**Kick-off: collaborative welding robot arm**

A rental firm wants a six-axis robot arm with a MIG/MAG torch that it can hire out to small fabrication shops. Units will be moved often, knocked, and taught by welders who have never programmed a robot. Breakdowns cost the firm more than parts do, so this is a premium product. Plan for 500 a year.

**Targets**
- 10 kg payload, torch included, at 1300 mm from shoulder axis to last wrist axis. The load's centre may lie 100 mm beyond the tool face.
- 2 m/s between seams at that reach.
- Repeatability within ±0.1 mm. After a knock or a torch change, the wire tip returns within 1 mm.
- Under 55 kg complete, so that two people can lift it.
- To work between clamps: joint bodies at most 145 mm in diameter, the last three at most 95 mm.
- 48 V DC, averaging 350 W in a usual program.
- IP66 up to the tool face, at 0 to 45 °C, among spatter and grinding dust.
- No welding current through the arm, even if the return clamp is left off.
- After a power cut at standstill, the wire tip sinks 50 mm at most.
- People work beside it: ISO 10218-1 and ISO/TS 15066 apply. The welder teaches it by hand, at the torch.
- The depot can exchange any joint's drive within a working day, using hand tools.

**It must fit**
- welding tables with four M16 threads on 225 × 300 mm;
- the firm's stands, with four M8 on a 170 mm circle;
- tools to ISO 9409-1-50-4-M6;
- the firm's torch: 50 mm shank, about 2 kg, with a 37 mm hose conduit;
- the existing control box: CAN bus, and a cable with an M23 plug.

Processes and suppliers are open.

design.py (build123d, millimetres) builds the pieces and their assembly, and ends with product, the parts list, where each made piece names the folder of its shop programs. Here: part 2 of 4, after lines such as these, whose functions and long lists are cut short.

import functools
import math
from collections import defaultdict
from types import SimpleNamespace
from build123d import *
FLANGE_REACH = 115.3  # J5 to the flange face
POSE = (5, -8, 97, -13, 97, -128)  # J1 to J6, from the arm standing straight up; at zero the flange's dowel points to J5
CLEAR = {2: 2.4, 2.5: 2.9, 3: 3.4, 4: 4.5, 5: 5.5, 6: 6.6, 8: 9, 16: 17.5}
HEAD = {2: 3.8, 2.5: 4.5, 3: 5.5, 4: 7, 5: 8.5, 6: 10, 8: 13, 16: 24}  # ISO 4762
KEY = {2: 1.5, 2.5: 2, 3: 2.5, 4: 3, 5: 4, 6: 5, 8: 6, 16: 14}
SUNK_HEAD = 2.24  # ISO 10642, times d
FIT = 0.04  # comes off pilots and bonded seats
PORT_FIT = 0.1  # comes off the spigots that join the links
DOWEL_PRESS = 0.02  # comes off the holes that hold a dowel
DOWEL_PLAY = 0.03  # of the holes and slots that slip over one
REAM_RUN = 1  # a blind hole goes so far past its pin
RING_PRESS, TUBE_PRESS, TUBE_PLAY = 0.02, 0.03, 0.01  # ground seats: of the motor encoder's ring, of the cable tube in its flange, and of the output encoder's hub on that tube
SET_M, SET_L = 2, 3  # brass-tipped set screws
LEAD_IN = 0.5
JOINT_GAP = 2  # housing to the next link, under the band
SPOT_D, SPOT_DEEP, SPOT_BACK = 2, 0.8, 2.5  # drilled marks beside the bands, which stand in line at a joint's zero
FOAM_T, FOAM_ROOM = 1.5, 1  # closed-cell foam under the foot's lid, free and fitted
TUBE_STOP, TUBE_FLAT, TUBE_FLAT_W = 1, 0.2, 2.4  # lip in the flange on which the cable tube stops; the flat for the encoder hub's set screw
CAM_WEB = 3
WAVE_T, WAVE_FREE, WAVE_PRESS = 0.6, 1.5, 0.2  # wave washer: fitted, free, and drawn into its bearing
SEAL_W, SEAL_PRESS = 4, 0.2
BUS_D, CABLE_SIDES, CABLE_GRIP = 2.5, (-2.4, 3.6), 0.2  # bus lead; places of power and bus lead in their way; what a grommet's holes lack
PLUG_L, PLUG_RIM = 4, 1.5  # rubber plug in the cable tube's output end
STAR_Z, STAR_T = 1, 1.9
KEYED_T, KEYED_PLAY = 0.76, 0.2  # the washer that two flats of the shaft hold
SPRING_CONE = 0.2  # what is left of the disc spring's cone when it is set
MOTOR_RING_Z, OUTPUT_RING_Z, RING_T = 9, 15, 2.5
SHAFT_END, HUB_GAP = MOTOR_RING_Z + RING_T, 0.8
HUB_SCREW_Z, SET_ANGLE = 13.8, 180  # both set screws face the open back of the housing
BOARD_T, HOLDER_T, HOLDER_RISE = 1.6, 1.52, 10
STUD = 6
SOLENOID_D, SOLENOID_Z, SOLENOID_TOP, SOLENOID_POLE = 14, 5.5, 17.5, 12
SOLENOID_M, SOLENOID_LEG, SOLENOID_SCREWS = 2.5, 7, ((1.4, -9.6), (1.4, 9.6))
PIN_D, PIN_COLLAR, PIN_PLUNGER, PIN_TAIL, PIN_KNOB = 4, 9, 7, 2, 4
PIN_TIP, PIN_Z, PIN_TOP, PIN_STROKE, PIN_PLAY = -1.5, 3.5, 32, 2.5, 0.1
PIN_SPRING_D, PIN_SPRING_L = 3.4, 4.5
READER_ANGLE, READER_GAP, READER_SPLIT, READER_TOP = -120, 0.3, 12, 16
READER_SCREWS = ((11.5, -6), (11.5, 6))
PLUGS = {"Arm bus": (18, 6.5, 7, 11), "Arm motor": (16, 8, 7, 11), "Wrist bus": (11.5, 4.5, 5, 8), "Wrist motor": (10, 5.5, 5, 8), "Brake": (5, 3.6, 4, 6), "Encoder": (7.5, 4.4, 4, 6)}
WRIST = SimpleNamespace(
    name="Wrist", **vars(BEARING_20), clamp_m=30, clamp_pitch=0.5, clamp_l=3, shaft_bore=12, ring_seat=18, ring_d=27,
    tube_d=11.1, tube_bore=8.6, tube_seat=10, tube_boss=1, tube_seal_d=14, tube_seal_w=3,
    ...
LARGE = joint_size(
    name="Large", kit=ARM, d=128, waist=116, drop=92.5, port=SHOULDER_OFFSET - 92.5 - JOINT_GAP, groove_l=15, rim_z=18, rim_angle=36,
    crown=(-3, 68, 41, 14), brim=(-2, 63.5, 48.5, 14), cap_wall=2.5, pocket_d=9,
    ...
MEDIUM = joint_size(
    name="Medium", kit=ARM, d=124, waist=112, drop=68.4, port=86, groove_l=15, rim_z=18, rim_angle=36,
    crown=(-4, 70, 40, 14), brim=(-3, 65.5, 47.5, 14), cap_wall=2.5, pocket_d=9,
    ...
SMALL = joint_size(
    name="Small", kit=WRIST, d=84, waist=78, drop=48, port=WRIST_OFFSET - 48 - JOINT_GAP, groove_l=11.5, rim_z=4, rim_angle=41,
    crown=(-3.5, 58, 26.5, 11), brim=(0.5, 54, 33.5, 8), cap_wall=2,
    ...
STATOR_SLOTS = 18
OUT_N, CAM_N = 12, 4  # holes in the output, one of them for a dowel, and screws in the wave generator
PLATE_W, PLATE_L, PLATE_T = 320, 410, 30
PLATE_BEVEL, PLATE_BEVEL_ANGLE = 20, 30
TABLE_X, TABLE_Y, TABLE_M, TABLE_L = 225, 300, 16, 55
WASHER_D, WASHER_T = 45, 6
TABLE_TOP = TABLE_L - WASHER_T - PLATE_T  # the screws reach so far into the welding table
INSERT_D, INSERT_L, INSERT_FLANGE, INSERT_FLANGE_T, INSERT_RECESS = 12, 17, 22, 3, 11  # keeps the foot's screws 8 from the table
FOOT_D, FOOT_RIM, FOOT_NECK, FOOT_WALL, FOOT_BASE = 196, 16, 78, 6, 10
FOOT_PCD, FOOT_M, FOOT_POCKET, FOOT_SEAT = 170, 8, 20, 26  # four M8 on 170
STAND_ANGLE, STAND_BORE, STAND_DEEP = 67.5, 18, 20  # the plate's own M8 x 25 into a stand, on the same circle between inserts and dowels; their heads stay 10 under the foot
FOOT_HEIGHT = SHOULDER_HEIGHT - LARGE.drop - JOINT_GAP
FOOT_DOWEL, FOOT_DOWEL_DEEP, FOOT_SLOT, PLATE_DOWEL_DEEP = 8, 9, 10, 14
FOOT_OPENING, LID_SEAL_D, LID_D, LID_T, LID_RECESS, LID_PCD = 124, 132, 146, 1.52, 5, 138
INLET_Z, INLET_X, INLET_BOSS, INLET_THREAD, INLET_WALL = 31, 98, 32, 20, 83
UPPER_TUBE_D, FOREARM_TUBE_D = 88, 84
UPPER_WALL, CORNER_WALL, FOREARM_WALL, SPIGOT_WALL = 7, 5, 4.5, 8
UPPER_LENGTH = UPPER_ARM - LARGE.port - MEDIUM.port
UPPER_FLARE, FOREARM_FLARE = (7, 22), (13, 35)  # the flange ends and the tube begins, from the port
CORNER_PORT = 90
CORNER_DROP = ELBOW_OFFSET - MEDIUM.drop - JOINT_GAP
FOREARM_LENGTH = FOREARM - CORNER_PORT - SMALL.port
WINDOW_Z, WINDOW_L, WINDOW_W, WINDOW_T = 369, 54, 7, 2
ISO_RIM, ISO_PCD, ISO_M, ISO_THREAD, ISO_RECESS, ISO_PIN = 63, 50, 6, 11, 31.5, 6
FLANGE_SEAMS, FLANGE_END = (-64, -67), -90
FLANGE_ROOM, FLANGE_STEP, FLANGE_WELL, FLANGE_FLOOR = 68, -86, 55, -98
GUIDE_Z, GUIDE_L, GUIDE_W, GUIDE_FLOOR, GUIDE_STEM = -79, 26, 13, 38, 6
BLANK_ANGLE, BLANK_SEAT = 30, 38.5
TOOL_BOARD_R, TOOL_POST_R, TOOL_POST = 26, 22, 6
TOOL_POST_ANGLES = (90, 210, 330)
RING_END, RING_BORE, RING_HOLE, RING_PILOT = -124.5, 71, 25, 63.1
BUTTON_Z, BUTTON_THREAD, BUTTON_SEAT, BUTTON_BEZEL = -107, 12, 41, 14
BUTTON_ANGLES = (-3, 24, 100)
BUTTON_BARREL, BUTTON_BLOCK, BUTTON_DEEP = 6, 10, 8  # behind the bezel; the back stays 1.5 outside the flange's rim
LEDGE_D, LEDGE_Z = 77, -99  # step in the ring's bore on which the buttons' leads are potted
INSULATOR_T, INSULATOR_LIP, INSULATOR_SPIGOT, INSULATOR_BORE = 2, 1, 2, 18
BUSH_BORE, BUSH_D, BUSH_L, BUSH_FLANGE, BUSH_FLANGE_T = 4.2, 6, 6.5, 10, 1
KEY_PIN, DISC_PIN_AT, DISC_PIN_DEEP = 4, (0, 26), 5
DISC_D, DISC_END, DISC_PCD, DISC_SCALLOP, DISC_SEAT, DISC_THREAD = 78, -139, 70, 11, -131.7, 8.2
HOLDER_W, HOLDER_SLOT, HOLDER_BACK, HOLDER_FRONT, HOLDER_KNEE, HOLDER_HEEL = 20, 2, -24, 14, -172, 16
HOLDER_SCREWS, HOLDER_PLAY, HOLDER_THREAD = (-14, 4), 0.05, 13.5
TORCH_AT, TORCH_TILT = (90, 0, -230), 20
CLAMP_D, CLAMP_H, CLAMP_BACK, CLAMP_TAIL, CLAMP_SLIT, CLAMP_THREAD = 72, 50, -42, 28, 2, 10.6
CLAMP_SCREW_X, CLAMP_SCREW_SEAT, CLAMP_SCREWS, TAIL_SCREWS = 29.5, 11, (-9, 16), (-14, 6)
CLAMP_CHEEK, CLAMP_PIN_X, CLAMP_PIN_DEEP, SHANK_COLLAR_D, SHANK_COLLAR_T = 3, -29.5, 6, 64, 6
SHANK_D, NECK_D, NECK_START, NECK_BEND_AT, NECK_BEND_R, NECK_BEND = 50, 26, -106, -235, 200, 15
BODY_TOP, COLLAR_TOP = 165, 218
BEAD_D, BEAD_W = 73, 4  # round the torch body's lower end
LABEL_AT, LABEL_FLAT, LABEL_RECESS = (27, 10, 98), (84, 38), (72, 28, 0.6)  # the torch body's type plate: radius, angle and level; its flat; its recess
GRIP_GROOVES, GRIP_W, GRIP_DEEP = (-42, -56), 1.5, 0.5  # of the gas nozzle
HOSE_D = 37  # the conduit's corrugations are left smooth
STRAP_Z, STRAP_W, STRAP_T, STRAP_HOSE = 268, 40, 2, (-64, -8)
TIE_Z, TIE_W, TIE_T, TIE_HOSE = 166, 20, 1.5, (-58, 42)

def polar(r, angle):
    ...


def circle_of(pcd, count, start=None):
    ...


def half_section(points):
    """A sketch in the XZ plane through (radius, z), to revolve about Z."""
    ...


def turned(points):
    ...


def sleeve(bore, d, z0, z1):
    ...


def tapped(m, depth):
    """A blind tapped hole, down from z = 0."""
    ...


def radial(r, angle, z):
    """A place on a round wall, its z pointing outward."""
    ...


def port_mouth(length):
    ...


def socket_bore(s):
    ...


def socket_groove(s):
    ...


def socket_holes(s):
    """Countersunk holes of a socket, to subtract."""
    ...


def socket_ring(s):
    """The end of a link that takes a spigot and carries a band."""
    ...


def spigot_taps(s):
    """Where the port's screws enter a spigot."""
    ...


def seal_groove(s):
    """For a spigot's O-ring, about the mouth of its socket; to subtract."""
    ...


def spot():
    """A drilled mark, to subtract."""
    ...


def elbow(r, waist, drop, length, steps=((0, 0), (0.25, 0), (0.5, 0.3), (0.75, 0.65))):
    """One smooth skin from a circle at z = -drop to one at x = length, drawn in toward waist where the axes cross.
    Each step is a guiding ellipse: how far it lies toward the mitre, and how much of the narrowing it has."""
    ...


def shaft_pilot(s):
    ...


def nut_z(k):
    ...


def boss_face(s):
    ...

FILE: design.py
def make_circular_spline(s):
    teeth, skirt, z = s.cup_d / 2 + 0.2, s.cup_d / 2 + 2, s.z_plate - s.cam_w - 2
    with BuildPart() as part:
        revolve(half_section([(skirt, s.z_gear), (s.gear_d / 2, s.z_gear), (s.gear_d / 2, s.z_plate - 0.8), (s.gear_d / 2 - 0.8, s.z_plate), (teeth, s.z_plate), (teeth, z), (skirt, z - 1)]), Axis.Z)
        with Locations([(x, y, s.z_plate) for x, y in circle_of(s.gear_pcd, s.gear_n)]):
            Hole(CLEAR[s.gear_m] / 2)
    return part.part


def make_flexspline(s):
    """Drawn round, without its teeth and the screws by which the gear's maker fixes it to the output bearing"""
    r, bore, floor, top = s.cup_d / 2, s.kit.tube_d / 2 + 0.3, s.z_floor, s.z_plate - 1
    with BuildPart() as part:
        revolve(half_section([(bore, boss_face(s)), (s.boss_d / 2, boss_face(s)), (s.boss_d / 2, floor - 0.8), (r - 1.5, floor - 0.8), (r - 0.4, floor + 0.5), (r - 0.4, top - s.cam_w), (r, top - s.cam_w),
                              (r, top), (r - 1.2, top), (r - 1.2, floor + 1), (r - 2, floor), (bore, floor)]), Axis.Z)
    return part.part


def cam_head_z(s):
    return s.z_plate - 1 - shaft_pilot(s) - CAM_WEB


def make_wave_generator(s):
    k, r, top = s.kit, s.cup_d / 2 - 1.4, s.z_plate - 1
    low, ball, recess, pilot = top - s.cam_w, s.cup_d / 20, k.cam_pcd / 2 + HEAD[k.cam_m] / 2 + 0.5, (k.journal + FIT) / 2
    with BuildPart() as part:
        revolve(half_section([(k.shaft_bore / 2, cam_head_z(s)), (recess, cam_head_z(s)), (recess, low), (r, low), (r, top), (pilot, top), (pilot, top - shaft_pilot(s)), (k.shaft_bore / 2, top - shaft_pilot(s))]), Axis.Z)
        for z in (low, top - 1):  # its thin ball bearing
            add(sleeve(2 * (r - 1 - ball), 2 * (r - 1), z, z + 1), mode=Mode.SUBTRACT)
        with Locations([(x, y, top) for x, y in circle_of(k.cam_pcd, CAM_N)]):
            Hole(CLEAR[k.cam_m] / 2)
    return part.part


def slot_depth(s):
    return (s.stator_d - s.gap_d) / 2 - 5.5


def make_stator(s):
    with BuildPart() as part:
        add(sleeve(s.gap_d, s.stator_d - FIT, s.z_stack, s.z_stack + s.stack))
        with Locations((0, 0, s.z_stack + s.stack / 2)), PolarLocations(s.gap_d / 2 + 2 + slot_depth(s) / 2, STATOR_SLOTS):
            Box(slot_depth(s), s.gap_d / 12, s.stack, mode=Mode.SUBTRACT)
    return part.part


def make_windings(s):
    inner, outer, tall = s.gap_d / 2 + 1.3, s.stator_d / 2 - 2.5, s.kit.end_turn
    with BuildPart() as part:
        for z, way in ((s.z_stack, -1), (s.z_stack + s.stack, 1)):
            revolve(half_section([(inner, z), (outer, z), (outer, z + way * (tall - 1.2)), (outer - 1.2, z + way * tall), (inner + 1.2, z + way * tall), (inner, z + way * (tall - 1.2))]), Axis.Z)
        with Locations((0, 0, s.z_stack + s.stack / 2)), PolarLocations(s.gap_d / 2 + 2 + slot_depth(s) / 2, STATOR_SLOTS):
            Box(slot_depth(s), s.gap_d / 12, s.stack)
    return part.part


def make_rotor(s):
    with BuildPart() as part:
        add(sleeve(s.rotor_bore, s.gap_d - 1, s.z_stack, s.z_stack + s.stack))
        with Locations((0, 0, s.z_stack + s.stack / 2)), PolarLocations(s.gap_d / 2 - 0.5, 20):
            Box(3, 0.5, s.stack + 2, mode=Mode.SUBTRACT)
    return part.part


def ball_track(k, play):
    r, mid, half = k.inner_d / 2 + play, k.bearing_w / 2, k.bearing_w / 4
    return [(r, mid - half), (r - half / 2, mid - half / 3), (r - half / 2, mid + half / 3), (r, mid + half)]


def make_bearing_inner(k):
    return turned([(k.journal / 2, 0), (k.inner_d / 2, 0), *ball_track(k, 0), (k.inner_d / 2, k.bearing_w), (k.journal / 2, k.bearing_w)])


def make_bearing_outer(k):
    seal, r = k.inner_d / 2 + 0.1, k.bearing_d / 2
    return turned([(k.outer_bore / 2, 0), (r - 0.3, 0), (r, 0.3), (r, k.bearing_w - 0.3), (r - 0.3, k.bearing_w), (k.outer_bore / 2, k.bearing_w), (k.outer_bore / 2, k.bearing_w - 0.3),
                   (seal, k.bearing_w - 0.3), *ball_track(k, 0.1)[::-1], (seal, 0.3), (k.outer_bore / 2, 0.3)])


def lip_seal(shaft, d, w):
    lip, r, wall = (shaft - SEAL_PRESS) / 2, (d + SEAL_PRESS) / 2, w / 4
    return turned([(r, 0), (r, w), (lip + wall / 2, w), (lip, 1.2 * wall), (lip, 0.6 * wall), (lip + 0.9 * wall, 0.6 * wall), (lip + 1.2 * wall, w - wall), (r - wall, w - wall), (r - wall, 0)])


def make_shaft_seal(k):
    return lip_seal(k.journal, k.seal_d, SEAL_W)


def make_tube_seal(k):
    return lip_seal(k.tube_seat, k.tube_seal_d, k.tube_seal_w)


def make_wave_washer(k):
    """Preloads both motor bearings; its waves are left out"""
    return sleeve(k.outer_bore, k.bearing_d - 0.2, 0, WAVE_T + WAVE_PRESS)


def make_brake_spring(k):
    """Disc spring, as the nut has pressed it."""
    inner, outer, z = k.journal / 2 + 0.1, k.ring_d / 2, STAR_Z + STAR_T + KEYED_T
    return turned([(inner, z + SPRING_CONE), (outer, z), (outer, z + k.spring_t), (inner, nut_z(k))])


def make_motor_ring(k):
    return sleeve(k.ring_seat, k.ring_d, MOTOR_RING_Z, SHAFT_END)


def hub_screw(k):
    return radial((k.tube_seat - TUBE_PLAY) / 2 - TUBE_FLAT + SET_L, SET_ANGLE, HUB_SCREW_Z)


def make_output_ring(k):
    """Set with a feeler gauge, its hub stands clear of the motor shaft; its set screw bears on the tube's flat. With that screw slack, tube and output flange draw out."""
    bore, r, foot, top = k.tube_seat / 2, k.ring_d / 2, SHAFT_END + HUB_GAP, OUTPUT_RING_Z + RING_T
    with BuildPart() as part:
        revolve(half_section([(bore, foot), (bore + SET_L, foot), (bore + SET_L, OUTPUT_RING_Z), (r, OUTPUT_RING_Z), (r, top), (bore, top)]), Axis.Z)
        with Locations(hub_screw(k) * Pos(0, 0, -SET_L / 2)):
            Cylinder(SET_M / 2, SET_L + 1, mode=Mode.SUBTRACT)
    return part.part


def reader(z0, z1, head):
    """Set to its gap with a shim before the screws are drawn tight."""
    with BuildPart() as part:
        with Locations((READER_SCREWS[0][0], 0, z0)):
            Box(5, 17, z1 - z0, align=(Align.CENTER, Align.CENTER, Align.MIN))
        with Locations((0, 0, head)):
            Box(10, 7.6, RING_T, align=(Align.MIN, Align.CENTER, Align.MIN))
        with Locations([(x, y, z1) for x, y in READER_SCREWS]):
            Hole(CLEAR[2] / 2)
    return part.part


def make_motor_reader():
    return reader(0, READER_SPLIT, MOTOR_RING_Z)


def make_output_reader():
    return reader(READER_SPLIT, READER_TOP, OUTPUT_RING_Z)


def make_solenoid():
    """A closed steel can on two legs. For 0.1 s the 9 V coil gets the full 48 V: 990 ampere-turns, which pull 2.8 N across the stroke against the spring's 1 N.
    Pulsed at 1 W it then holds 5 N against 1.4."""
    (x, y), plunger, spring, tail = SOLENOID_SCREWS[1], (PIN_PLUNGER + PIN_PLAY) / 2, PIN_SPRING_D / 2 + 0.1, PIN_TAIL / 2 + 0.1
    with BuildPart() as part:
        add(sleeve(0, SOLENOID_D, SOLENOID_Z, SOLENOID_TOP))
        with Locations((x, 0, SOLENOID_Z)):
            Box(HEAD[SOLENOID_M] + 0.5, 2 * y, SOLENOID_LEG - SOLENOID_Z, align=(Align.CENTER, Align.CENTER, Align.MIN))
        with Locations(SOLENOID_SCREWS):
            Cylinder(HEAD[SOLENOID_M] / 2 + 0.25, SOLENOID_LEG, align=(Align.CENTER, Align.CENTER, Align.MIN))
            Hole(CLEAR[SOLENOID_M] / 2, SOLENOID_LEG)
        revolve(half_section([(0, SOLENOID_Z), (plunger, SOLENOID_Z), (plunger, SOLENOID_POLE), (spring, SOLENOID_POLE), (spring, SOLENOID_POLE + PIN_SPRING_L), (tail, SOLENOID_POLE + PIN_SPRING_L),
                              (tail, SOLENOID_TOP), (0, SOLENOID_TOP)]), Axis.Z, mode=Mode.SUBTRACT)
    return part.part


def make_brake_pin():
    """Drawn in, as when the arm has power. Bulkhead and solenoid carry it on both sides of its collar. The knob over the board frees the joint by hand.
    The drive first takes up the load and backs the star's tooth off the collar, so the solenoid pulls against the spring alone."""
    nose, collar, plunger, tail, knob = (d / 2 for d in (PIN_D, PIN_COLLAR, PIN_PLUNGER, PIN_TAIL, PIN_KNOB))
    under = SOLENOID_Z - 0.2
    return turned([(0, PIN_TIP), (nose - 0.3, PIN_TIP), (nose, PIN_TIP + 0.3), (nose, PIN_Z), (collar, PIN_Z), (collar, under), (plunger, under), (plunger, SOLENOID_POLE), (tail, SOLENOID_POLE),
                   (tail, PIN_TOP - 2), (knob, PIN_TOP - 2), (knob, PIN_TOP), (0, PIN_TOP)])


def make_pin_spring():
    return sleeve(PIN_SPRING_D - 0.5, PIN_SPRING_D, 0, PIN_SPRING_L)


def lead_holes(s):
    """For the power and the bus lead, to subtract from a grommet."""
    k = s.kit
    return [Pos(*polar(side * k.spread, k.sockets["tube"][2])) * sleeve(0, d - CABLE_GRIP, -PLUG_L, PLUG_L) for side, d in zip(CABLE_SIDES, (s.power_d, BUS_D))]


def make_grommet(s):
    """Grips both leads at the cap end. The slit that lets them in is left out"""
    bore, neck = s.kit.tube_bore / 2, s.kit.tube_bore / 2 + 1.5
    with BuildPart() as part:
        revolve(half_section([(0, -1), (neck + 0.7, -1), (neck + 0.7, 0), (neck, 0), (neck, HOLDER_T), (neck + 1.5, HOLDER_T), (neck + 1.5, HOLDER_T + 1), (bore + 0.7, HOLDER_T + 1),
                              (bore, HOLDER_T), (bore, 0.5), (0, 0.5)]), Axis.Z)
        add(lead_holes(s), mode=Mode.SUBTRACT)
    return part.part


def make_tube_plug(s):
    """Grips them at the output end, so that they twist in the tube, where they lie with 3 of slack, and at no contact. Its slit is left out"""
    r, rim = (s.kit.tube_bore + CABLE_GRIP) / 2, s.kit.tube_seat / 2 + PLUG_RIM
    with BuildPart() as part:
        revolve(half_section([(0, -PLUG_RIM), (rim, -PLUG_RIM), (rim, 0), (r, 0), (r, PLUG_L - 0.3), (r - 0.3, PLUG_L), (0, PLUG_L)]), Axis.Z)
        add(lead_holes(s), mode=Mode.SUBTRACT)
    return part.part


def make_board_socket(kind):
    length, width, height, _ = PLUGS[kind]
    with BuildPart() as part:
        Box(length, width, height, align=(Align.CENTER, Align.CENTER, Align.MIN))
        with BuildSketch(Plane.XY.offset(1)):
            Rectangle(length - 1.2, width - 1.2)
            with Locations((length / 4, width / 2)):
                Rectangle(1.2, width / 2)  # keyway
        extrude(amount=height, mode=Mode.SUBTRACT)
    return part.part


def make_plug(kind):
    length, width, _, top = PLUGS[kind]
    with BuildPart() as part:
        with BuildSketch(Plane.XY.offset(1)):
            Rectangle(length - 1.2, width - 1.2)
            with Locations((length / 4, width / 4)):
                Rectangle(1.1, width / 2)
        extrude(amount=top - 1)
    return part.part


def make_standoff(m, length):
    with BuildPart() as part:
        with BuildSketch():
            RegularPolygon({2.5: 5, 3: 5.5}[m] / 2, 6, major_radius=False, rotation=30)
        extrude(amount=length)
        add(sleeve(0, m, -STUD, 0))
        with Locations((0, 0, length)):
            Hole(m / 2, standoff_thread(length))
    return part.part


def standoff_thread(length):
    return min(length - 1, 10.5)


def make_cap_screw(m, length):
    head, tip = HEAD[m] / 2, m / 10
    with BuildPart() as part:
        revolve(half_section([(0, -length), (m / 2 - tip, -length), (m / 2, tip - length), (m / 2, 0), (head, 0), (head, m - tip), (head - tip, m), (0, m)]), Axis.Z)
        with BuildSketch(Plane.XY.offset(m)):
            RegularPolygon(KEY[m] / 2, 6, major_radius=False)
        extrude(amount=-0.55 * m, mode=Mode.SUBTRACT)
    return part.part


def make_sunk_screw(m, length):
    head, tip = SUNK_HEAD * m / 2, m / 10
    with BuildPart() as part:
        revolve(half_section([(0, -length), (m / 2 - tip, -length), (m / 2, tip - length), (m / 2, m / 2 - head), (head, 0), (0, 0)]), Axis.Z)
        with BuildSketch():
            RegularPolygon({4: 2.5, 5: 3}[m] / 2, 6, major_radius=False)
        extrude(amount=-0.44 * m, mode=Mode.SUBTRACT)
    return part.part


def make_set_screw():
    """Its brass tip is drawn in one with it"""
    with BuildPart() as part:
        revolve(half_section([(0, -SET_L), (0.3 * SET_M, -SET_L), (0.3 * SET_M, 0.3 - SET_L), (SET_M / 2, 0.6 - SET_L), (SET_M / 2, 0), (0, 0)]), Axis.Z)
        with BuildSketch():
            RegularPolygon(0.45, 6, major_radius=False)
        extrude(amount=-1.2, mode=Mode.SUBTRACT)
    return part.part


def make_dowel(d, length):
    return turned([(0, 0), (0.4 * d, 0), (d / 2, 0.1 * d), (d / 2, length - 0.1 * d), (0.4 * d, length), (0, length)])


# ================================================================ plate and foot
TABLE_HOLES = [(x * TABLE_X / 2, y * TABLE_Y / 2) for x in (-1, 1) for y in (-1, 1)]
FOOT_HOLES = circle_of(FOOT_PCD, 4)
STAND_HOLES = circle_of(FOOT_PCD, 4, STAND_ANGLE)
FOOT_DOWELS = [polar(FOOT_PCD / 2, a) for a in (90, -80)]
FOOT_SLOT_PLACE = Pos(FOOT_DOWELS[1]) * Rot(0, 0, Vector(1, 0).get_signed_angle(Vector(FOOT_DOWELS[1]) - FOOT_DOWELS[0], Vector(0, 0, 1)))  # it points to the other dowel
FOOT_SPOT = radial(LARGE.r, -90, FOOT_HEIGHT - LARGE.groove_l - SPOT_BACK)
LID_HOLES = circle_of(LID_PCD, 6)
INLET = radial(INLET_X, 180, INLET_Z)


def make_insulating_plate():
    """Keeps the welding current of table or stand out of the arm."""
    with BuildPart() as part:
        with BuildSketch():
            Rectangle(PLATE_W, PLATE_L)
        edge = extrude(amount=PLATE_T - PLATE_BEVEL)
        extrude(edge.faces().sort_by(Axis.Z)[-1], PLATE_BEVEL, taper=PLATE_BEVEL_ANGLE)
        with Locations([(x, y, PLATE_T) for x, y in TABLE_HOLES]):
            Hole(CLEAR[TABLE_M] / 2)
        with Locations([Pos(x, y) * Rot(180, 0, 0) for x, y in FOOT_HOLES]):
            CounterBoreHole(INSERT_D / 2, INSERT_FLANGE / 2 + 1, INSERT_RECESS)
        with Locations([(x, y, PLATE_T) for x, y in FOOT_DOWELS]):
            Hole((FOOT_DOWEL - DOWEL_PRESS) / 2, PLATE_DOWEL_DEEP)
        with Locations([(x, y, PLATE_T) for x, y in STAND_HOLES]):
            CounterBoreHole(CLEAR[FOOT_M] / 2, STAND_BORE / 2, STAND_DEEP)
    return part.part


INSERT_R = (INSERT_D + 0.08) / 2
INSERT_OUTSIDE = [(INSERT_R - 0.5, INSERT_L), (INSERT_R, INSERT_L - 0.5), (INSERT_R, 0), (INSERT_FLANGE / 2, 0), (INSERT_FLANGE / 2, -INSERT_FLANGE_T)]


def make_plate_insert():
    """Knurled, and pressed in from below"""
    return turned([(FOOT_M / 2, INSERT_L), *INSERT_OUTSIDE, (FOOT_M / 2, -INSERT_FLANGE_T)])


def make_table_washer():
    return turned([(8.5, 0), (WASHER_D / 2, 0), (WASHER_D / 2, WASHER_T - 0.8), (WASHER_D / 2 - 0.8, WASHER_T), (8.5, WASHER_T)])


def foot_body():
    """The foot's outside as cast, without pockets."""
    with BuildPart() as part:
        with BuildSketch(Plane.XZ) as outline:
            Polygon((0, 0), (FOOT_D / 2, 0), (FOOT_D / 2 - 0.4, FOOT_RIM), (LARGE.r + 0.2, FOOT_NECK), (LARGE.r, FOOT_HEIGHT - LARGE.groove_l), (0, FOOT_HEIGHT - LARGE.groove_l), align=None)
            fillet(outline.vertices().sort_by(Axis.Y)[3], 25)
            fillet(outline.vertices().sort_by(Axis.Y)[2], 3)
        revolve(axis=Axis.Z)
        with BuildSketch(Plane(INLET)):  # pad of the arm cable's socket
            Circle(INLET_BOSS / 2)
            Polygon((0, -INLET_BOSS / 2), (INLET_Z, -INLET_BOSS / 2 - 1), (INLET_Z, INLET_BOSS / 2 + 1), (0, INLET_BOSS / 2), align=None)
        extrude(amount=-30)
    return part.part


def foot_room():
    inset, floor = FOOT_WALL / math.cos(math.atan2(FOOT_D / 2 - LARGE.r, FOOT_NECK - FOOT_RIM)), LID_RECESS + FOOT_BASE
    corners = [(FOOT_D / 2 - inset - 5, floor), (FOOT_D / 2 - inset - 4, FOOT_RIM + 7)]
    with BuildPart() as room:
        with BuildSketch(Plane.XZ) as outline:
            Polygon((0, -1), (FOOT_OPENING / 2, -1), (FOOT_OPENING / 2, floor), *corners, (LARGE.r - inset, FOOT_NECK), (LARGE.room_r, FOOT_NECK + 4), (LARGE.room_r, FOOT_HEIGHT + 1), (0, FOOT_HEIGHT + 1), align=None)
            fillet([outline.vertices().sort_by_distance((r, z, 0))[0] for r, z in corners], 4)
        revolve(axis=Axis.Z)
        with Locations(FOOT_HOLES):
            Cylinder(FOOT_POCKET / 2 + FOOT_WALL, FOOT_HEIGHT, align=(Align.CENTER, Align.CENTER, Align.MIN), mode=Mode.SUBTRACT)
        with Locations((-INLET_WALL, 0, 0)):
            Box(30, INLET_BOSS, FOOT_HEIGHT, align=(Align.MAX, Align.CENTER, Align.MIN), mode=Mode.SUBTRACT)
    return room.part


def foot_pocket(floor):
    """Notch for a foot screw, open toward +x."""
    r = FOOT_POCKET / 2
    with BuildPart() as pocket:
        with BuildSketch(Plane.XY.offset(floor)):
            Circle(r)
            Polygon(polar(r, -110), Vector(polar(r, -110)) + polar(2 * r, -20), Vector(polar(r, 110)) + polar(2 * r, 20), polar(r, 110), align=None)
        extrude(amount=FOOT_NECK - floor - 8, taper=-2)
    return pocket.part


def make_foot():
    with BuildPart() as part:
        add(foot_body())
        add(foot_room(), mode=Mode.SUBTRACT)
        add(Pos(0, 0, FOOT_HEIGHT) * socket_ring(LARGE))
        add([sleeve(0, LID_D + 1, 0, LID_RECESS), sleeve(0, LID_SEAL_D, 0, LID_RECESS + FOAM_ROOM)], mode=Mode.SUBTRACT)
        with PolarLocations(FOOT_PCD / 2, len(FOOT_HOLES), 45):
            add(foot_pocket(FOOT_SEAT), mode=Mode.SUBTRACT)
            Cylinder(CLEAR[FOOT_M] / 2, 2 * FOOT_SEAT, mode=Mode.SUBTRACT)
        with BuildSketch():
            with Locations(FOOT_DOWELS[0]):
                Circle((FOOT_DOWEL + DOWEL_PLAY) / 2)
            with Locations(FOOT_SLOT_PLACE):
                SlotOverall(FOOT_SLOT, FOOT_DOWEL + DOWEL_PLAY)
        extrude(amount=FOOT_DOWEL_DEEP, mode=Mode.SUBTRACT)
        add(FOOT_SPOT * spot(), mode=Mode.SUBTRACT)
        with Locations([Pos(x, y, LID_RECESS) * Rot(180, 0, 0) for x, y in LID_HOLES]):
            add(tapped(3, 6), mode=Mode.SUBTRACT)
        with Locations(INLET):
            Hole(INLET_THREAD / 2, 30)
    return part.part


def make_foot_lid():
    """Closes the foot from below"""
    with BuildPart() as part:
        with BuildSketch():
            Circle(LID_D / 2)
            with Locations(LID_HOLES):
                Circle(CLEAR[3] / 2, mode=Mode.SUBTRACT)
        extrude(amount=LID_T)
    return part.part


def make_lid_gasket():
    """Foam in a rebate inside the lid's screws"""
    return sleeve(FOOT_OPENING + 0.4, LID_SEAL_D - 0.6, 0, FOAM_T)


def make_inlet_socket():
    """M23 round connector with an M20 x 1.5 panel thread"""
    with BuildPart() as part:
        with BuildSketch():
            RegularPolygon(13.5, 6, major_radius=False)
        extrude(amount=5)
        revolve(half_section([(0, -10), (INLET_THREAD / 2, -10), (INLET_THREAD / 2, 5), (11.5, 5), (11.5, 20), (0, 20)]), Axis.Z)
    return part.part


def make_arm_cable_plug():
    return turned([(11.5, 8), (14, 8), (14, 30), (12.5, 31), (12.5, 58), (9, 64), (9, 70), (6, 70), (6, 21), (0, 21), (0, 20), (11.5, 20)])


SLEEVE_START, SLEEVE_STRAIGHT, SLEEVE_BEND, SLEEVE_ANGLE = 70, 15, 33, 55


def make_cable_sleeve():
    """Red bend relief on the arm cable."""
    with BuildPart() as part:
        with BuildLine(Plane.XZ) as way:
            line = Line((0, SLEEVE_START), (0, SLEEVE_START + SLEEVE_STRAIGHT))
            JernArc(line @ 1, line % 1, SLEEVE_BEND, -SLEEVE_ANGLE)
        with BuildSketch(Plane.XY.offset(SLEEVE_START)):
            Circle(8)
            Circle(6, mode=Mode.SUBTRACT)
        sweep(path=way.line)
    return part.part


# ================================================================ links
def spigot(s):
    """A tube's end in its port, from the tip back to the flange."""
    r, tip = (s.socket - PORT_FIT) / 2, 0.5 - s.socket_depth
    return [(s.socket / 2 - SPIGOT_WALL, tip), (r - 1, tip), (r, tip + 1), (r, 0), (s.groove_r, 0), (s.groove_r, JOINT_GAP), (s.r, JOINT_GAP)]


def flare(s, tube_d, lengths):
    return [(s.r, lengths[0]), (tube_d / 2, lengths[1])]


def flare_inside(s, bore, lengths):
    return [(s.socket / 2 - SPIGOT_WALL, 0.5 - s.socket_depth), (s.socket / 2 - SPIGOT_WALL, lengths[0] + 1), (bore / 2, lengths[1] - 3)]


def far_end(points, length):
    return [(r, length - z) for r, z in points[::-1]]


UPPER_BORE, FOREARM_BORE = UPPER_TUBE_D - 2 * UPPER_WALL, FOREARM_TUBE_D - 2 * FOREARM_WALL
UPPER_OUTSIDE = [(LARGE.r, JOINT_GAP), *flare(LARGE, UPPER_TUBE_D, UPPER_FLARE), *far_end([(MEDIUM.r, JOINT_GAP), *flare(MEDIUM, UPPER_TUBE_D, UPPER_FLARE)], UPPER_LENGTH)]
UPPER_INSIDE = [*flare_inside(LARGE, UPPER_BORE, UPPER_FLARE), *far_end(flare_inside(MEDIUM, UPPER_BORE, UPPER_FLARE), UPPER_LENGTH)]
FOREARM_OUTSIDE = [(MEDIUM.r, JOINT_GAP), *flare(MEDIUM, FOREARM_TUBE_D, FOREARM_FLARE), (FOREARM_TUBE_D / 2, FOREARM_LENGTH - JOINT_GAP)]
FOREARM_INSIDE = [*flare_inside(MEDIUM, FOREARM_BORE, FOREARM_FLARE), (FOREARM_BORE / 2, FOREARM_LENGTH - 22), (SMALL.socket / 2 - SPIGOT_WALL, FOREARM_LENGTH - 4),
                  (SMALL.socket / 2 - SPIGOT_WALL, FOREARM_LENGTH + SMALL.socket_depth - 0.5)]
WINDOW = radial(UPPER_TUBE_D / 2 - WINDOW_T, 180, WINDOW_Z)


def flowing(points, tube_d):
    """A solid of revolution through the points, its flares blended."""
    with BuildPart() as part:
        with BuildSketch(Plane.XZ) as outline:
            Polygon((0, points[0][1]), *points, (0, points[-1][1]), align=None)
            for r, z in points[1:-1]:
                fillet(outline.vertices().sort_by_distance((r, z, 0))[0], 12 if r <= tube_d / 2 else 6)
        revolve(axis=Axis.Z)
    return part.part


def tube_link(outside, inside, tube_d, near, far, length):
    with BuildPart() as part:
        add(flowing(outside, tube_d))
        for s, mouth in ((near, Pos()), (far, Pos(0, 0, length) * Rot(180, 0, 0))):
            ends = spigot(s)[1:-1]
            add(mouth * turned([(0, ends[0][1]), *ends, (0, JOINT_GAP)]))
        add(flowing(inside, tube_d), mode=Mode.SUBTRACT)
        for s, mouth in ((near, Pos()), (far, Pos(0, 0, length) * Rot(180, 0, 0))):
            add(mouth * seal_groove(s), mode=Mode.SUBTRACT)
            add([mouth * place * sleeve(0, s.port_m, -SPIGOT_WALL - 1, 0) for place in spigot_taps(s)], mode=Mode.SUBTRACT)
    return part.part


def make_upper_arm():
    with BuildPart() as part:
        add(tube_link(UPPER_OUTSIDE, UPPER_INSIDE, UPPER_TUBE_D, LARGE, MEDIUM, UPPER_LENGTH))
        with BuildSketch(Plane(WINDOW)):
            SlotOverall(WINDOW_L, WINDOW_W)
        extrude(amount=WINDOW_T + 1, mode=Mode.SUBTRACT)
    return part.part


def make_window():
    """Dark strip let into the upper arm."""
    with BuildPart() as part:
        with BuildSketch():
            SlotOverall(WINDOW_L - 0.3, WINDOW_W - 0.3)
        extrude(amount=WINDOW_T)
    return part.part


def make_forearm():
    return tube_link(FOREARM_OUTSIDE, FOREARM_INSIDE, FOREARM_TUBE_D, MEDIUM, SMALL, FOREARM_LENGTH)


CORNER_MOUTHS = (Pos(0, 0, -CORNER_DROP) * Rot(180, 0, 0), port_mouth(CORNER_PORT))
CORNER_SPOTS = (radial(MEDIUM.r, 180, MEDIUM.groove_l + SPOT_BACK - CORNER_DROP),  # J3's zero
                Pos(CORNER_PORT - MEDIUM.groove_l - 2 * SPOT_BACK, 0, -MEDIUM.r) * Rot(180, 0, 0))  # the forearm's index: a tick there is out of a cutter's reach


@functools.cache
def corner_skin(wall=0):
    ends = MEDIUM.groove_l + bool(wall) * 3
    return elbow(MEDIUM.r - wall, MEDIUM.r - wall, CORNER_DROP - ends, CORNER_PORT - ends, ((0, 0), (0.55, 0)))


def corner_room():
    with BuildPart() as room:
        add(corner_skin(CORNER_WALL))
        for mouth in CORNER_MOUTHS:
            add(mouth * sleeve(0, 2 * MEDIUM.room_r, -MEDIUM.groove_l - 3, 1))
    return room.part


def make_corner_piece():
    """Joins the elbow's output to the forearm."""
    with BuildPart() as part:
        add(corner_skin())
        add(corner_room(), mode=Mode.SUBTRACT)
        add([mouth * socket_ring(MEDIUM) for mouth in CORNER_MOUTHS])
        add([place * spot() for place in CORNER_SPOTS], mode=Mode.SUBTRACT)
    return part.part


# ================================================================ tool flange, button ring and torch holder
ISO_HOLES, ISO_PIN_AT = circle_of(ISO_PCD, 4), (-ISO_PCD / 2, 0)
FLANGE_SPOT = radial(SMALL.r, 180, FLANGE_SEAMS[1] - SPOT_BACK)
DISC_HOLES = circle_of(DISC_PCD, 6)

GUIDE = radial(GUIDE_FLOOR, 0, GUIDE_Z)
BLANK = radial(BLANK_SEAT, BLANK_ANGLE, GUIDE_Z)
TOOL_SOCKET = radial(BUTTON_SEAT, 180, GUIDE_Z)
RING_SOCKET = radial(BUTTON_SEAT, 180, BUTTON_Z)
BUTTONS = [radial(BUTTON_SEAT, a, BUTTON_Z) for a in BUTTON_ANGLES]
TORCH = Pos(TORCH_AT) * Rot(0, TORCH_TILT, 0)
NOZZLE = Pos(-NECK_BEND_R, 0, NECK_BEND_AT) * Rot(0, NECK_BEND, 0) * Pos(NECK_BEND_R, 0, 0)
TAIL_SEAT = CLAMP_BACK - HOLDER_HEEL + 6


def lowered(points, z):
    return [(r, h + z) for r, h in points]


FLANGE_OUTSIDE = [*lowered(socket_groove(SMALL), SMALL.z_mouth), (SMALL.r, SMALL.z_mouth - SMALL.groove_l), (SMALL.r, FLANGE_END + LEAD_IN), (SMALL.r - LEAD_IN, FLANGE_END),
                  (ISO_RIM / 2, FLANGE_END), (ISO_RIM / 2, LEAD_IN - FLANGE_REACH), (ISO_RIM / 2 - LEAD_IN, -FLANGE_REACH)]
FLANGE_RECESS = [(ISO_RECESS / 2 + LEAD_IN, -FLANGE_REACH), (ISO_RECESS / 2, LEAD_IN - FLANGE_REACH), (ISO_RECESS / 2, 6.5 - FLANGE_REACH), (0, 6.5 - FLANGE_REACH)]
FLANGE_INSIDE = [*lowered(socket_bore(SMALL)[:-1], SMALL.z_mouth), (FLANGE_ROOM / 2, SMALL.z_mouth - SMALL.socket_depth), (FLANGE_ROOM / 2, FLANGE_STEP),
                 (FLANGE_WELL / 2 + LEAD_IN, FLANGE_STEP), (FLANGE_WELL / 2, FLANGE_STEP - LEAD_IN), (FLANGE_WELL / 2, FLANGE_FLOOR), (0, FLANGE_FLOOR)]


def make_tool_flange():
    with BuildPart() as part:
        revolve(half_section([*FLANGE_OUTSIDE, *FLANGE_RECESS, *FLANGE_INSIDE[::-1]]), Axis.Z)
        add([sleeve(SMALL.d - 0.8, SMALL.d + 1, z - 0.5, z) for z in FLANGE_SEAMS], mode=Mode.SUBTRACT)
        add([Pos(0, 0, SMALL.z_mouth) * hole for hole in socket_holes(SMALL)], mode=Mode.SUBTRACT)
        with Locations([Pos(x, y, -FLANGE_REACH) * Rot(180, 0, 0) for x, y in ISO_HOLES]):
            add(tapped(ISO_M, ISO_THREAD), mode=Mode.SUBTRACT)
        with Locations((*ISO_PIN_AT, -FLANGE_REACH)):
            Cylinder(ISO_PIN / 2, 2 * 8, mode=Mode.SUBTRACT)
        add(FLANGE_SPOT * spot(), mode=Mode.SUBTRACT)
        with Locations([(*polar(TOOL_POST_R, a), FLANGE_FLOOR) for a in TOOL_POST_ANGLES]):
            add(tapped(WRIST.post_m, STUD + 1), mode=Mode.SUBTRACT)
        with BuildSketch(Plane(GUIDE)):
            SlotOverall(GUIDE_L, GUIDE_W, rotation=90)
        extrude(amount=6, mode=Mode.SUBTRACT)
        with Locations(GUIDE):
            Hole(GUIDE_STEM / 2 + 0.25, 6)
        add(BLANK * turned([(0, -6), (1.5, -6), (1.5, 0), (3.25, 0), (3.25, 5), (0, 5)]), mode=Mode.SUBTRACT)
        add(TOOL_SOCKET * turned([(0, -9), (4, -9), (4, 0), (6.5, 0), (6.5, 3), (0, 3)]), mode=Mode.SUBTRACT)
    return part.part


def make_guiding_button():
    """Sealed rubber key that frees the arm for guiding by hand."""
    with BuildPart() as part:
        with BuildSketch():
            SlotOverall(GUIDE_L - 0.2, GUIDE_W - 0.2, rotation=90)
        extrude(amount=6)
        with Locations((0, 0, -GUIDE_FLOOR)):
            Cylinder(SMALL.r + 0.5, 2 * GUIDE_W, rotation=(0, 90, 0), mode=Mode.INTERSECT)
        add(sleeve(0, GUIDE_STEM, -4, 0))
    return part.part


def make_tool_board():
    with BuildPart() as part:
        with BuildSketch():
            Circle(TOOL_BOARD_R)
            with Locations([polar(TOOL_POST_R, a) for a in TOOL_POST_ANGLES]):
                Circle(WRIST.post_m / 2 + 0.1, mode=Mode.SUBTRACT)
        extrude(amount=BOARD_T)
    return part.part


def make_tool_socket():
    """M8 round connector"""
    return turned([(0, -7), (4, -7), (4, 0), (5.5, 0), (5.5, 3), (4, 3), (4, 10), (0, 10)])


def make_tool_plug():
    return turned([(4, 4), (5, 4), (5, 14), (4.2, 15), (4.2, 24), (3, 28), (0, 28), (0, 10), (4, 10)])


RING_OUTSIDE = [(SMALL.r - LEAD_IN, FLANGE_END - 0.3), (SMALL.r, FLANGE_END - 0.3 - LEAD_IN), (SMALL.r, RING_END + 0.2), (SMALL.r - 0.2, RING_END)]
RING_SEAT = [(RING_HOLE / 2 + 0.3, RING_END), (RING_HOLE / 2, RING_END + 0.3)]
RING_INSIDE = [(LEDGE_D / 2, FLANGE_END - 0.3), (LEDGE_D / 2, LEDGE_Z), (RING_BORE / 2 + LEAD_IN, LEDGE_Z), (RING_BORE / 2, LEDGE_Z - LEAD_IN), (RING_BORE / 2, 1.8 - FLANGE_REACH),
               (RING_PILOT / 2 + 0.3, 1.8 - FLANGE_REACH), (RING_PILOT / 2, 1.5 - FLANGE_REACH), (RING_PILOT / 2, -FLANGE_REACH), (RING_HOLE / 2, -FLANGE_REACH)]
RING_SCREW_SEAT = RING_END + ISO_M + 0.2


def make_button_ring():
    """Buttons and socket are screwed in, wired and tested on the bench; the finished ring slides over the flange's rim, and a patch lead joins it to the tool socket."""
    with BuildPart() as part:
        revolve(half_section([*RING_OUTSIDE, *RING_SEAT, *RING_INSIDE[::-1]]), Axis.Z)
        with Locations([Pos(x, y, RING_END) * Rot(180, 0, 0) for x, y in ISO_HOLES]):
            CounterBoreHole(CLEAR[ISO_M] / 2, 5.5, RING_SCREW_SEAT - RING_END, 10)
        with Locations([Pos(x, y, RING_END) * Rot(180, 0, 0) for x, y in DISC_HOLES]):
            add(tapped(4, DISC_THREAD), mode=Mode.SUBTRACT)
        for xy, d in ((ISO_PIN_AT, ISO_PIN - DOWEL_PRESS), (DISC_PIN_AT, KEY_PIN + DOWEL_PLAY)):
            with Locations((*xy, -FLANGE_REACH)):
                Hole(d / 2, 10)
        for place in BUTTONS:
            add(place * turned([(0, -7), (BUTTON_THREAD / 2, -7), (BUTTON_THREAD / 2, 0), (BUTTON_BEZEL / 2 + 0.5, 0), (BUTTON_BEZEL / 2 + 0.5, 3), (0, 3)]), mode=Mode.SUBTRACT)
        add(RING_SOCKET * turned([(0, -7), (4, -7), (4, 0), (6.5, 0), (6.5, 3), (0, 3)]), mode=Mode.SUBTRACT)
    return part.part


def make_button_bezel():
    r = BUTTON_BEZEL / 2
    return turned([(0, -BUTTON_DEEP), (BUTTON_BLOCK / 2, -BUTTON_DEEP), (BUTTON_BLOCK / 2, -BUTTON_BARREL), (BUTTON_THREAD / 2, -BUTTON_BARREL), (BUTTON_THREAD / 2, 0),
                   (r, 0), (r, 1.8), (r - 1, 2.8), (5.2, 2.8), (5.2, 0.5), (0, 0.5)])


def make_button_cap():
    with BuildPart() as part:
        add(sleeve(0, 10.4, 0.5, 5))
        fillet(part.edges().sort_by(Axis.Z)[-1], 2.5)
    return part.part


DISC_TOP = RING_END - INSULATOR_T
DISC_OUTSIDE = [((DISC_D - FIT) / 2 - 0.3, DISC_TOP), ((DISC_D - FIT) / 2, DISC_TOP - 0.3), ((DISC_D - FIT) / 2, DISC_END + 1), ((DISC_D - FIT) / 2 - 1, DISC_END)]
HOLDER_SCREW_SEAT, BUSH_HOLE = DISC_TOP - 6.2, BUSH_D + 0.1
SPIGOT_R, LIP_Z = (RING_HOLE - FIT) / 2, DISC_TOP - INSULATOR_LIP
INSULATOR_OUTSIDE = [(SPIGOT_R, RING_END + INSULATOR_SPIGOT), (SPIGOT_R, RING_END), (SMALL.r, RING_END), (SMALL.r, LIP_Z + 0.8), (SMALL.r - 0.8, LIP_Z)]
INSULATOR_SEAT = [(DISC_D / 2 + 0.3, LIP_Z), (DISC_D / 2, LIP_Z + 0.3), (DISC_D / 2, DISC_TOP), (INSULATOR_BORE / 2, DISC_TOP)]


def make_insulating_disc():
    """Keeps the torch's welding current out of the arm: only bushed screws and a ceramic pin pass it."""
    with BuildPart() as part:
        revolve(half_section([(INSULATOR_BORE / 2, RING_END + INSULATOR_SPIGOT), *INSULATOR_OUTSIDE, *INSULATOR_SEAT]), Axis.Z)
        with Locations([(x, y, RING_END) for x, y in DISC_HOLES]):
            Hole(BUSH_HOLE / 2)
        with Locations((*DISC_PIN_AT, RING_END)):
            Hole(KEY_PIN / 2 + 0.1)
    return part.part


def make_insulating_bush():
    """Round a screw of the holder's disc"""
    bore, r, flange = BUSH_BORE / 2, BUSH_D / 2, BUSH_FLANGE / 2
    return turned([(bore, -BUSH_L), (r, -BUSH_L), (r, 0), (flange, 0), (flange, BUSH_FLANGE_T), (bore, BUSH_FLANGE_T)])


def make_holder_disc():
    with BuildPart() as part:
        revolve(half_section([(0, DISC_TOP), *DISC_OUTSIDE, (0, DISC_END)]), Axis.Z)
        with Locations([Pos(x, y, DISC_END) * Rot(180, 0, 0) for x, y in DISC_HOLES]):
            CounterBoreHole(BUSH_HOLE / 2, DISC_SCALLOP / 2, DISC_SEAT - DISC_END)
        with Locations((*DISC_PIN_AT, DISC_TOP)):
            Hole((KEY_PIN + DOWEL_PLAY) / 2, DISC_PIN_DEEP + REAM_RUN)
        with Locations((0, 0, DISC_END)):
            Box(DISC_D + 2, HOLDER_W + HOLDER_PLAY, 2 * HOLDER_SLOT, mode=Mode.SUBTRACT)
        with Locations([(x, 0, DISC_TOP) for x in HOLDER_SCREWS]):
            CounterBoreHole(CLEAR[6] / 2, 5.5, DISC_TOP - HOLDER_SCREW_SEAT)
    return part.part


def on_torch(x, z):
    p = (TORCH * Pos(x, 0, z)).position
    return p.X, p.Z


HOLDER_TOP = DISC_END + HOLDER_SLOT
HOLDER_OUTLINE = [(HOLDER_BACK, HOLDER_TOP), (HOLDER_BACK, HOLDER_KNEE), on_torch(CLAMP_BACK - HOLDER_HEEL, -CLAMP_H / 2), on_torch(CLAMP_BACK, -CLAMP_H / 2), on_torch(CLAMP_BACK, CLAMP_H / 2), (HOLDER_FRONT, HOLDER_TOP)]
TAIL_PLACES = [radial(-TAIL_SEAT, 180, z) for z in TAIL_SCREWS]


def make_holder_arm():
    with BuildPart() as part:
        extrude(half_section(HOLDER_OUTLINE), HOLDER_W / 2, both=True)
        with Locations([(x, 0, HOLDER_TOP) for x in HOLDER_SCREWS]):
            add(tapped(6, HOLDER_THREAD), mode=Mode.SUBTRACT)
        for place in TAIL_PLACES:
            add(TORCH * place * turned([(0, -12), (CLEAR[6] / 2, -12), (CLEAR[6] / 2, 0), (5.5, 0), (5.5, 70), (0, 70)]), mode=Mode.SUBTRACT)
    return part.part


CLAMP_PLACES = [Pos(CLAMP_SCREW_X, CLAMP_SCREW_SEAT, z) * Rot(-90, 0, 0) for z in CLAMP_SCREWS]


def clamp_outline():
    with BuildSketch() as outline:
        Circle(CLAMP_D / 2)
        side = polar(CLAMP_D / 2, 180 - 50)
        Polygon((CLAMP_BACK - CLAMP_CHEEK, -CLAMP_TAIL / 2), (side[0], -side[1]), side, (CLAMP_BACK - CLAMP_CHEEK, CLAMP_TAIL / 2), align=None)
    return outline.sketch


def make_torch_clamp():
    """Two cheeks take the holder's arm between them, and a pin clocks the torch."""
    with BuildPart() as part:
        extrude(clamp_outline(), CLAMP_H / 2, both=True)
        Cylinder(SHANK_D / 2, CLAMP_H, mode=Mode.SUBTRACT)
        Box(CLAMP_D, CLAMP_SLIT, CLAMP_H, align=(Align.MIN, Align.CENTER, Align.CENTER), mode=Mode.SUBTRACT)
        with Locations((CLAMP_BACK, 0, 0)):
            Box(CLAMP_CHEEK, HOLDER_W + HOLDER_PLAY, CLAMP_H, align=(Align.MAX, Align.CENTER, Align.CENTER), mode=Mode.SUBTRACT)
        with Locations((CLAMP_PIN_X, 0, CLAMP_H / 2)):
            Hole((KEY_PIN - DOWEL_PRESS) / 2, CLAMP_PIN_DEEP + REAM_RUN)
        for place in CLAMP_PLACES:
            add(place * turned([(0, -CLAMP_SCREW_SEAT), (CLEAR[5] / 2, -CLAMP_SCREW_SEAT), (CLEAR[5] / 2, 0), (5, 0), (5, 25), (0, 25)]), mode=Mode.SUBTRACT)
            add(place * Pos(0, 0, -CLAMP_SCREW_SEAT) * tapped(5, CLAMP_THREAD), mode=Mode.SUBTRACT)
        with Locations([radial(-CLAMP_BACK, 180, z) for z in TAIL_SCREWS]):
            add(tapped(6, 12), mode=Mode.SUBTRACT)
    return part.part


# ================================================================ torch and hose fittings, bought
def make_torch_body():
    low, collar, bead = CLAMP_H / 2, SHANK_COLLAR_D / 2, BEAD_D / 2
    with BuildPart() as part:
        revolve(half_section([(10, low + SHANK_COLLAR_T), (collar, low + SHANK_COLLAR_T), (collar, low), (33.5, low), (bead - 1, low + 0.5), (bead, low + BEAD_W / 2),
                              (bead - 0.5, low + BEAD_W), (35, low + BEAD_W + 2), (31, BODY_TOP - 10), (29.5, BODY_TOP - 6), (29.5, BODY_TOP - 3), (27, BODY_TOP),
                              (19, BODY_TOP), (19, BODY_TOP - 30), (10, BODY_TOP - 40)]), Axis.Z)
        with BuildSketch(Plane(radial(*LABEL_AT))):
            RectangleRounded(*LABEL_FLAT, 6)
        extrude(amount=12, mode=Mode.SUBTRACT)
        with BuildSketch(Plane(radial(*LABEL_AT))):
            RectangleRounded(*LABEL_RECESS[:2], 3)
        extrude(amount=-LABEL_RECESS[2], mode=Mode.SUBTRACT)
        with Locations(radial(34.4, 105, 38)):  # sunk screw of the shell
            Hole(3, 3)
    return part.part


def make_torch_shank():
    """Its collar lies on the clamp, with a notch for the clamp's pin"""
    r, low, collar = SHANK_D / 2, CLAMP_H / 2, SHANK_COLLAR_D / 2
    with BuildPart() as part:
        revolve(half_section([(4, BODY_TOP - 40), (10, BODY_TOP - 40), (10, low + SHANK_COLLAR_T), (collar, low + SHANK_COLLAR_T), (collar, low), (r, low), (r, -71), (r - 1, -72), (r, -73), (r, -90),
                              (18, NECK_START), (NECK_D / 2, NECK_START), (NECK_D / 2, NECK_START + 20), (4, NECK_START + 20)]), Axis.Z)
        with BuildSketch(Plane.XY.offset(low)):
            with Locations((-collar, 0)):
                SlotCenterToCenter(2 * (collar + CLAMP_PIN_X) + 1, KEY_PIN + DOWEL_PLAY)
        extrude(amount=SHANK_COLLAR_T - 1, mode=Mode.SUBTRACT)
    return part.part


def make_swan_neck():
    """Its live core, the insulation round that and its jacket are drawn as one tube"""
    with BuildPart() as part:
        with BuildLine(Plane.XZ) as way:
            line = Line((0, NECK_START + 20), (0, NECK_BEND_AT))
            bend = JernArc(line @ 1, line % 1, NECK_BEND_R, -NECK_BEND)
            Line(bend @ 1, bend @ 1 + (bend % 1) * 30)
        with BuildSketch(Plane.XY.offset(NECK_START + 20)):
            Circle(NECK_D / 2)
            Circle(4, mode=Mode.SUBTRACT)
        sweep(path=way.line)
    return part.part


def make_nozzle_insulator():
    return turned([(NECK_D / 2, -2), (16.5, -2), (17.5, -3), (17.5, -20), (14.5, -20), (14.5, -30), (NECK_D / 2, -30)])


def make_gas_nozzle():
    r = 16
    with BuildPart() as part:
        revolve(half_section([(14.5, -20), (r + 0.5, -20), (r + 0.5, -30), (r, -30.5), (r, -90), (14, -109), (10.5, -122), (8.5, -122), (12, -107), (14.5, -88)]), Axis.Z)
        add([sleeve(2 * (r - GRIP_DEEP), 2 * r + 1, z - GRIP_W, z) for z in GRIP_GROOVES], mode=Mode.SUBTRACT)
    return part.part


def make_tip_holder():
    with BuildPart() as part:
        revolve(half_section([(4, -30), (9, -30), (9, -70), (6, -84), (3, -84), (3, -76), (2, -76), (2, -60), (4, -56)]), Axis.Z)
        with Locations([radial(9, a, -48) for a in range(0, 360, 90)]):  # gas ports
            Hole(1.5, 6)
    return part.part


def make_contact_tip():
    """M6, for 1.0 wire."""
    return turned([(0.6, -76), (3, -76), (3, -84), (4, -84), (4, -113), (2, -119), (0.6, -119)])


def make_conduit_collar():
    with BuildPart() as part:
        revolve(half_section([(19, BODY_TOP), (24, BODY_TOP), (24, 186), (27, 187), (27, 207), (28.5, 208), (28.5, COLLAR_TOP - 1), (27.5, COLLAR_TOP), (19, COLLAR_TOP)]), Axis.Z)
        with BuildSketch(Plane.XY.offset(BODY_TOP + 3)):
            RegularPolygon(25, 8, major_radius=False, rotation=12)
        extrude(amount=18)
        add(sleeve(0, 38, BODY_TOP, COLLAR_TOP), mode=Mode.SUBTRACT)
        with Locations([radial(27, a, 196) for a in range(0, 360, 60)]):  # windows of the locking clip
            Box(11, 14, 6, mode=Mode.SUBTRACT)
        with Locations([radial(28.5, a, 213) for a in range(25, 360, 60)]):
            Box(3, 7, 3, mode=Mode.SUBTRACT)
        with Locations([radial(28.5, a, 213) for a in (-5, 175)]):  # seams of the top ring's halves
            Box(10, 0.8, 2, mode=Mode.SUBTRACT)
    return part.part


def loop_round(*circles):
    """The inside of a strap that is drawn round circles (x, y, r)."""
    with BuildSketch() as sketch:
        for x, y, r in circles:
            with Locations((x, y)):
                Circle(r)
        for (x0, y0, r0), (x1, y1, r1) in zip(circles, circles[1:]):
            way, open_ = math.degrees(math.atan2(y1 - y0, x1 - x0)), math.degrees(math.acos((r0 - r1) / math.hypot(x1 - x0, y1 - y0)))
            Polygon(*[Vector(x, y) + polar(r, way + side * open_) for x, y, r, side in ((x0, y0, r0, -1), (x1, y1, r1, -1), (x1, y1, r1, 1), (x0, y0, r0, 1))], align=None)
    return sketch.sketch


BUCKLE_ANGLE, BUCKLE_OUT, BUCKLE_T, TAIL_W = -75, 59, 7, 32
BUCKLE = Rot(0, 0, BUCKLE_ANGLE) * Pos(UPPER_TUBE_D / 2, BUCKLE_OUT - 16, 4) * Rot(0, -90, 0)
STRAP_TAIL = [(-30, 38, 34, 0), (-45, 18, 44, 0), (-52, -6, 48, 0), (-66, -23, 48, 0), (-88, -27, 40, 0), (-108, -25, 24, 10),
              (-128, -22, 0, 20), (-152, -22, -30, 38), (-182, -22, -56, 62), (-205, -22, -75, 82)]  # x, y, z and twist


def make_hose_strap():
    """Webbing round upper arm and hose."""
    fold = Vector(UPPER_TUBE_D / 2 - 8, BUCKLE_OUT).rotate(Axis.Z, BUCKLE_ANGLE)
    circles = [(*STRAP_HOSE, HOSE_D / 2 + 3), (0, 0, UPPER_TUBE_D / 2), (fold.X, fold.Y, 8)]
    with BuildPart() as part:
        extrude(loop_round(*[(x, y, r + STRAP_T) for x, y, r in circles]), STRAP_W / 2, both=True)
        extrude(loop_round(*circles), STRAP_W / 2, both=True, mode=Mode.SUBTRACT)
    return part.part


def make_strap_tail():
    """The webbing's free end."""
    sections = []
    for i, (x, y, z, twist) in enumerate(STRAP_TAIL):
        ahead = Vector(STRAP_TAIL[min(i + 1, len(STRAP_TAIL) - 1)][:3]) - Vector(STRAP_TAIL[max(i - 1, 0)][:3])
        across = Vector(0, 0, 1).cross(ahead).normalized().rotate(Axis((0, 0, 0), ahead), twist)
        sections.append(Wire.make_rect(STRAP_T, TAIL_W, Plane((x, y, z), x_dir=across, z_dir=ahead)))
    with BuildPart() as part:
        add(Solid.make_loft(sections))
    return part.part


def make_strap_buckle():
    with BuildPart() as part:
        Box(STRAP_W + 8, 30, BUCKLE_T, align=(Align.CENTER, Align.CENTER, Align.MIN))
        fillet(part.edges().filter_by(Axis.Z), 4)
        with Locations((0, -8, 0), (0, 8, 0)):
            Box(STRAP_W + 1, 5, 20, mode=Mode.SUBTRACT)
    return part.part


def make_hose_tie():
    """Red hook-and-loop strap round forearm and hose, with its eye and free end."""
    circles = [(*TIE_HOSE, HOSE_D / 2 + 4), (0, 0, FOREARM_TUBE_D / 2)]
    with BuildPart() as part:
        extrude(loop_round(*[(x, y, r + TIE_T) for x, y, r in circles]), TIE_W / 2, both=True)
        with BuildSketch(Plane.XY):
            Polygon((0, 0), polar(70, 215), polar(70, 290), align=None)
            Circle(FOREARM_TUBE_D / 2 + 2 * TIE_T + 0.5, mode=Mode.INTERSECT)
        extrude(amount=TIE_W / 2 + 2, both=True)
        with Locations(radial(FOREARM_TUBE_D / 2 + 2, 222, 0)):
            Box(TIE_W + 11, 20, 7)
        with Locations(radial(FOREARM_TUBE_D / 2 + 5.5, 222, 0)):  # the eye's slot
            Box(TIE_W + 2, 3, 3, mode=Mode.SUBTRACT)
        extrude(loop_round(*circles), TIE_W, both=True, mode=Mode.SUBTRACT)
    return part.part


# ================================================================ where the links stand
FLIP = Rot(180, 0, 0)
TABLE = Pos(0, 0, TABLE_TOP)
FOOT = TABLE * Pos(0, 0, PLATE_T)


def joint(name, size, housing, output, body, carries, sense):
    """housing and output: their places; body: what holds the housing; carries: what holds the output; sense: the axis along z or against it."""
    return SimpleNamespace(name=name, size=size, at=housing, out=output, body=body, carries=carries, sense=sense,
                           port=housing * port_mouth(size.port), mouth=output * Pos(0, 0, size.z_mouth), plugs={})


def on_output(name, size, mouth, angle, body, carries, sense):
    """A joint that stands with its output in a socket, so that its housing turns."""
    output = mouth * Pos(0, 0, -size.z_mouth)
    return joint(name, size, output * Rot(0, 0, angle), output, body, carries, sense)


def on_port(name, size, spigot_end, angle, body, carries, sense):
    """A joint that sits with its port on a spigot, so that its output turns."""
    housing = spigot_end * port_mouth(size.port).inverse()
    return joint(name, size, housing, housing * Rot(0, 0, angle), body, carries, sense)


FOOT_MOUTH = FOOT * Pos(0, 0, FOOT_HEIGHT)
J1 = on_output("J1", LARGE, FOOT_MOUTH, POSE[0] - 90, "shoulder", "base", 1)
J2 = on_output("J2", LARGE, J1.port, 180 - POSE[1], "upper arm", "shoulder", -1)
J3 = on_port("J3", MEDIUM, J2.port * Pos(0, 0, UPPER_LENGTH) * FLIP, 180 - POSE[2], "upper arm", "forearm", -1)
CORNER = J3.mouth * CORNER_MOUTHS[0].inverse()
FOREARM_ROOT = CORNER * CORNER_MOUTHS[1]
J4 = on_port("J4", SMALL, FOREARM_ROOT * Pos(0, 0, FOREARM_LENGTH) * FLIP, 180 + POSE[3], "forearm", "wrist 1", 1)
J5 = on_port("J5", SMALL, J4.mouth, 180 - POSE[4], "wrist 1", "wrist 2", -1)
J6 = on_port("J6", SMALL, J5.mouth, 180 + POSE[5], "wrist 2", "tool", 1)
JOINTS = (J1, J2, J3, J4, J5, J6)
TOOL = J6.out
GUN = TOOL * TORCH
STRAP = J2.port * Rot(0, 0, -90) * Pos(0, 0, STRAP_Z)
TIE = FOREARM_ROOT * Rot(0, 0, 90) * Pos(0, 0, TIE_Z)

# ================================================================ copies, joins and the order of assembly
PLACES, BODIES, JOINS = defaultdict(list), defaultdict(list, base=[]), []


def point(frame, *xyz):
    return [round(v, 3) for v in (frame * Pos(*xyz)).position]


def heading(frame, *xyz):
    return [round(v, 5) for v in ((frame * Pos(*xyz)).position - frame.position).normalized()]


def put(piece, place, body):
    PLACES[piece].append(place)
    BODIES[body].append(f"{piece}-{len(PLACES[piece])}")
    return BODIES[body][-1]


def copies(piece, shape):
    return [place * shape for place in PLACES[piece]]


def step(names, frame, z, travel):
    """Pieces come in along the frame's z, from the side that z gives."""
    return {"put": [names] if isinstance(names, str) else names, "from": heading(frame, 0, 0, z), "travel": travel}
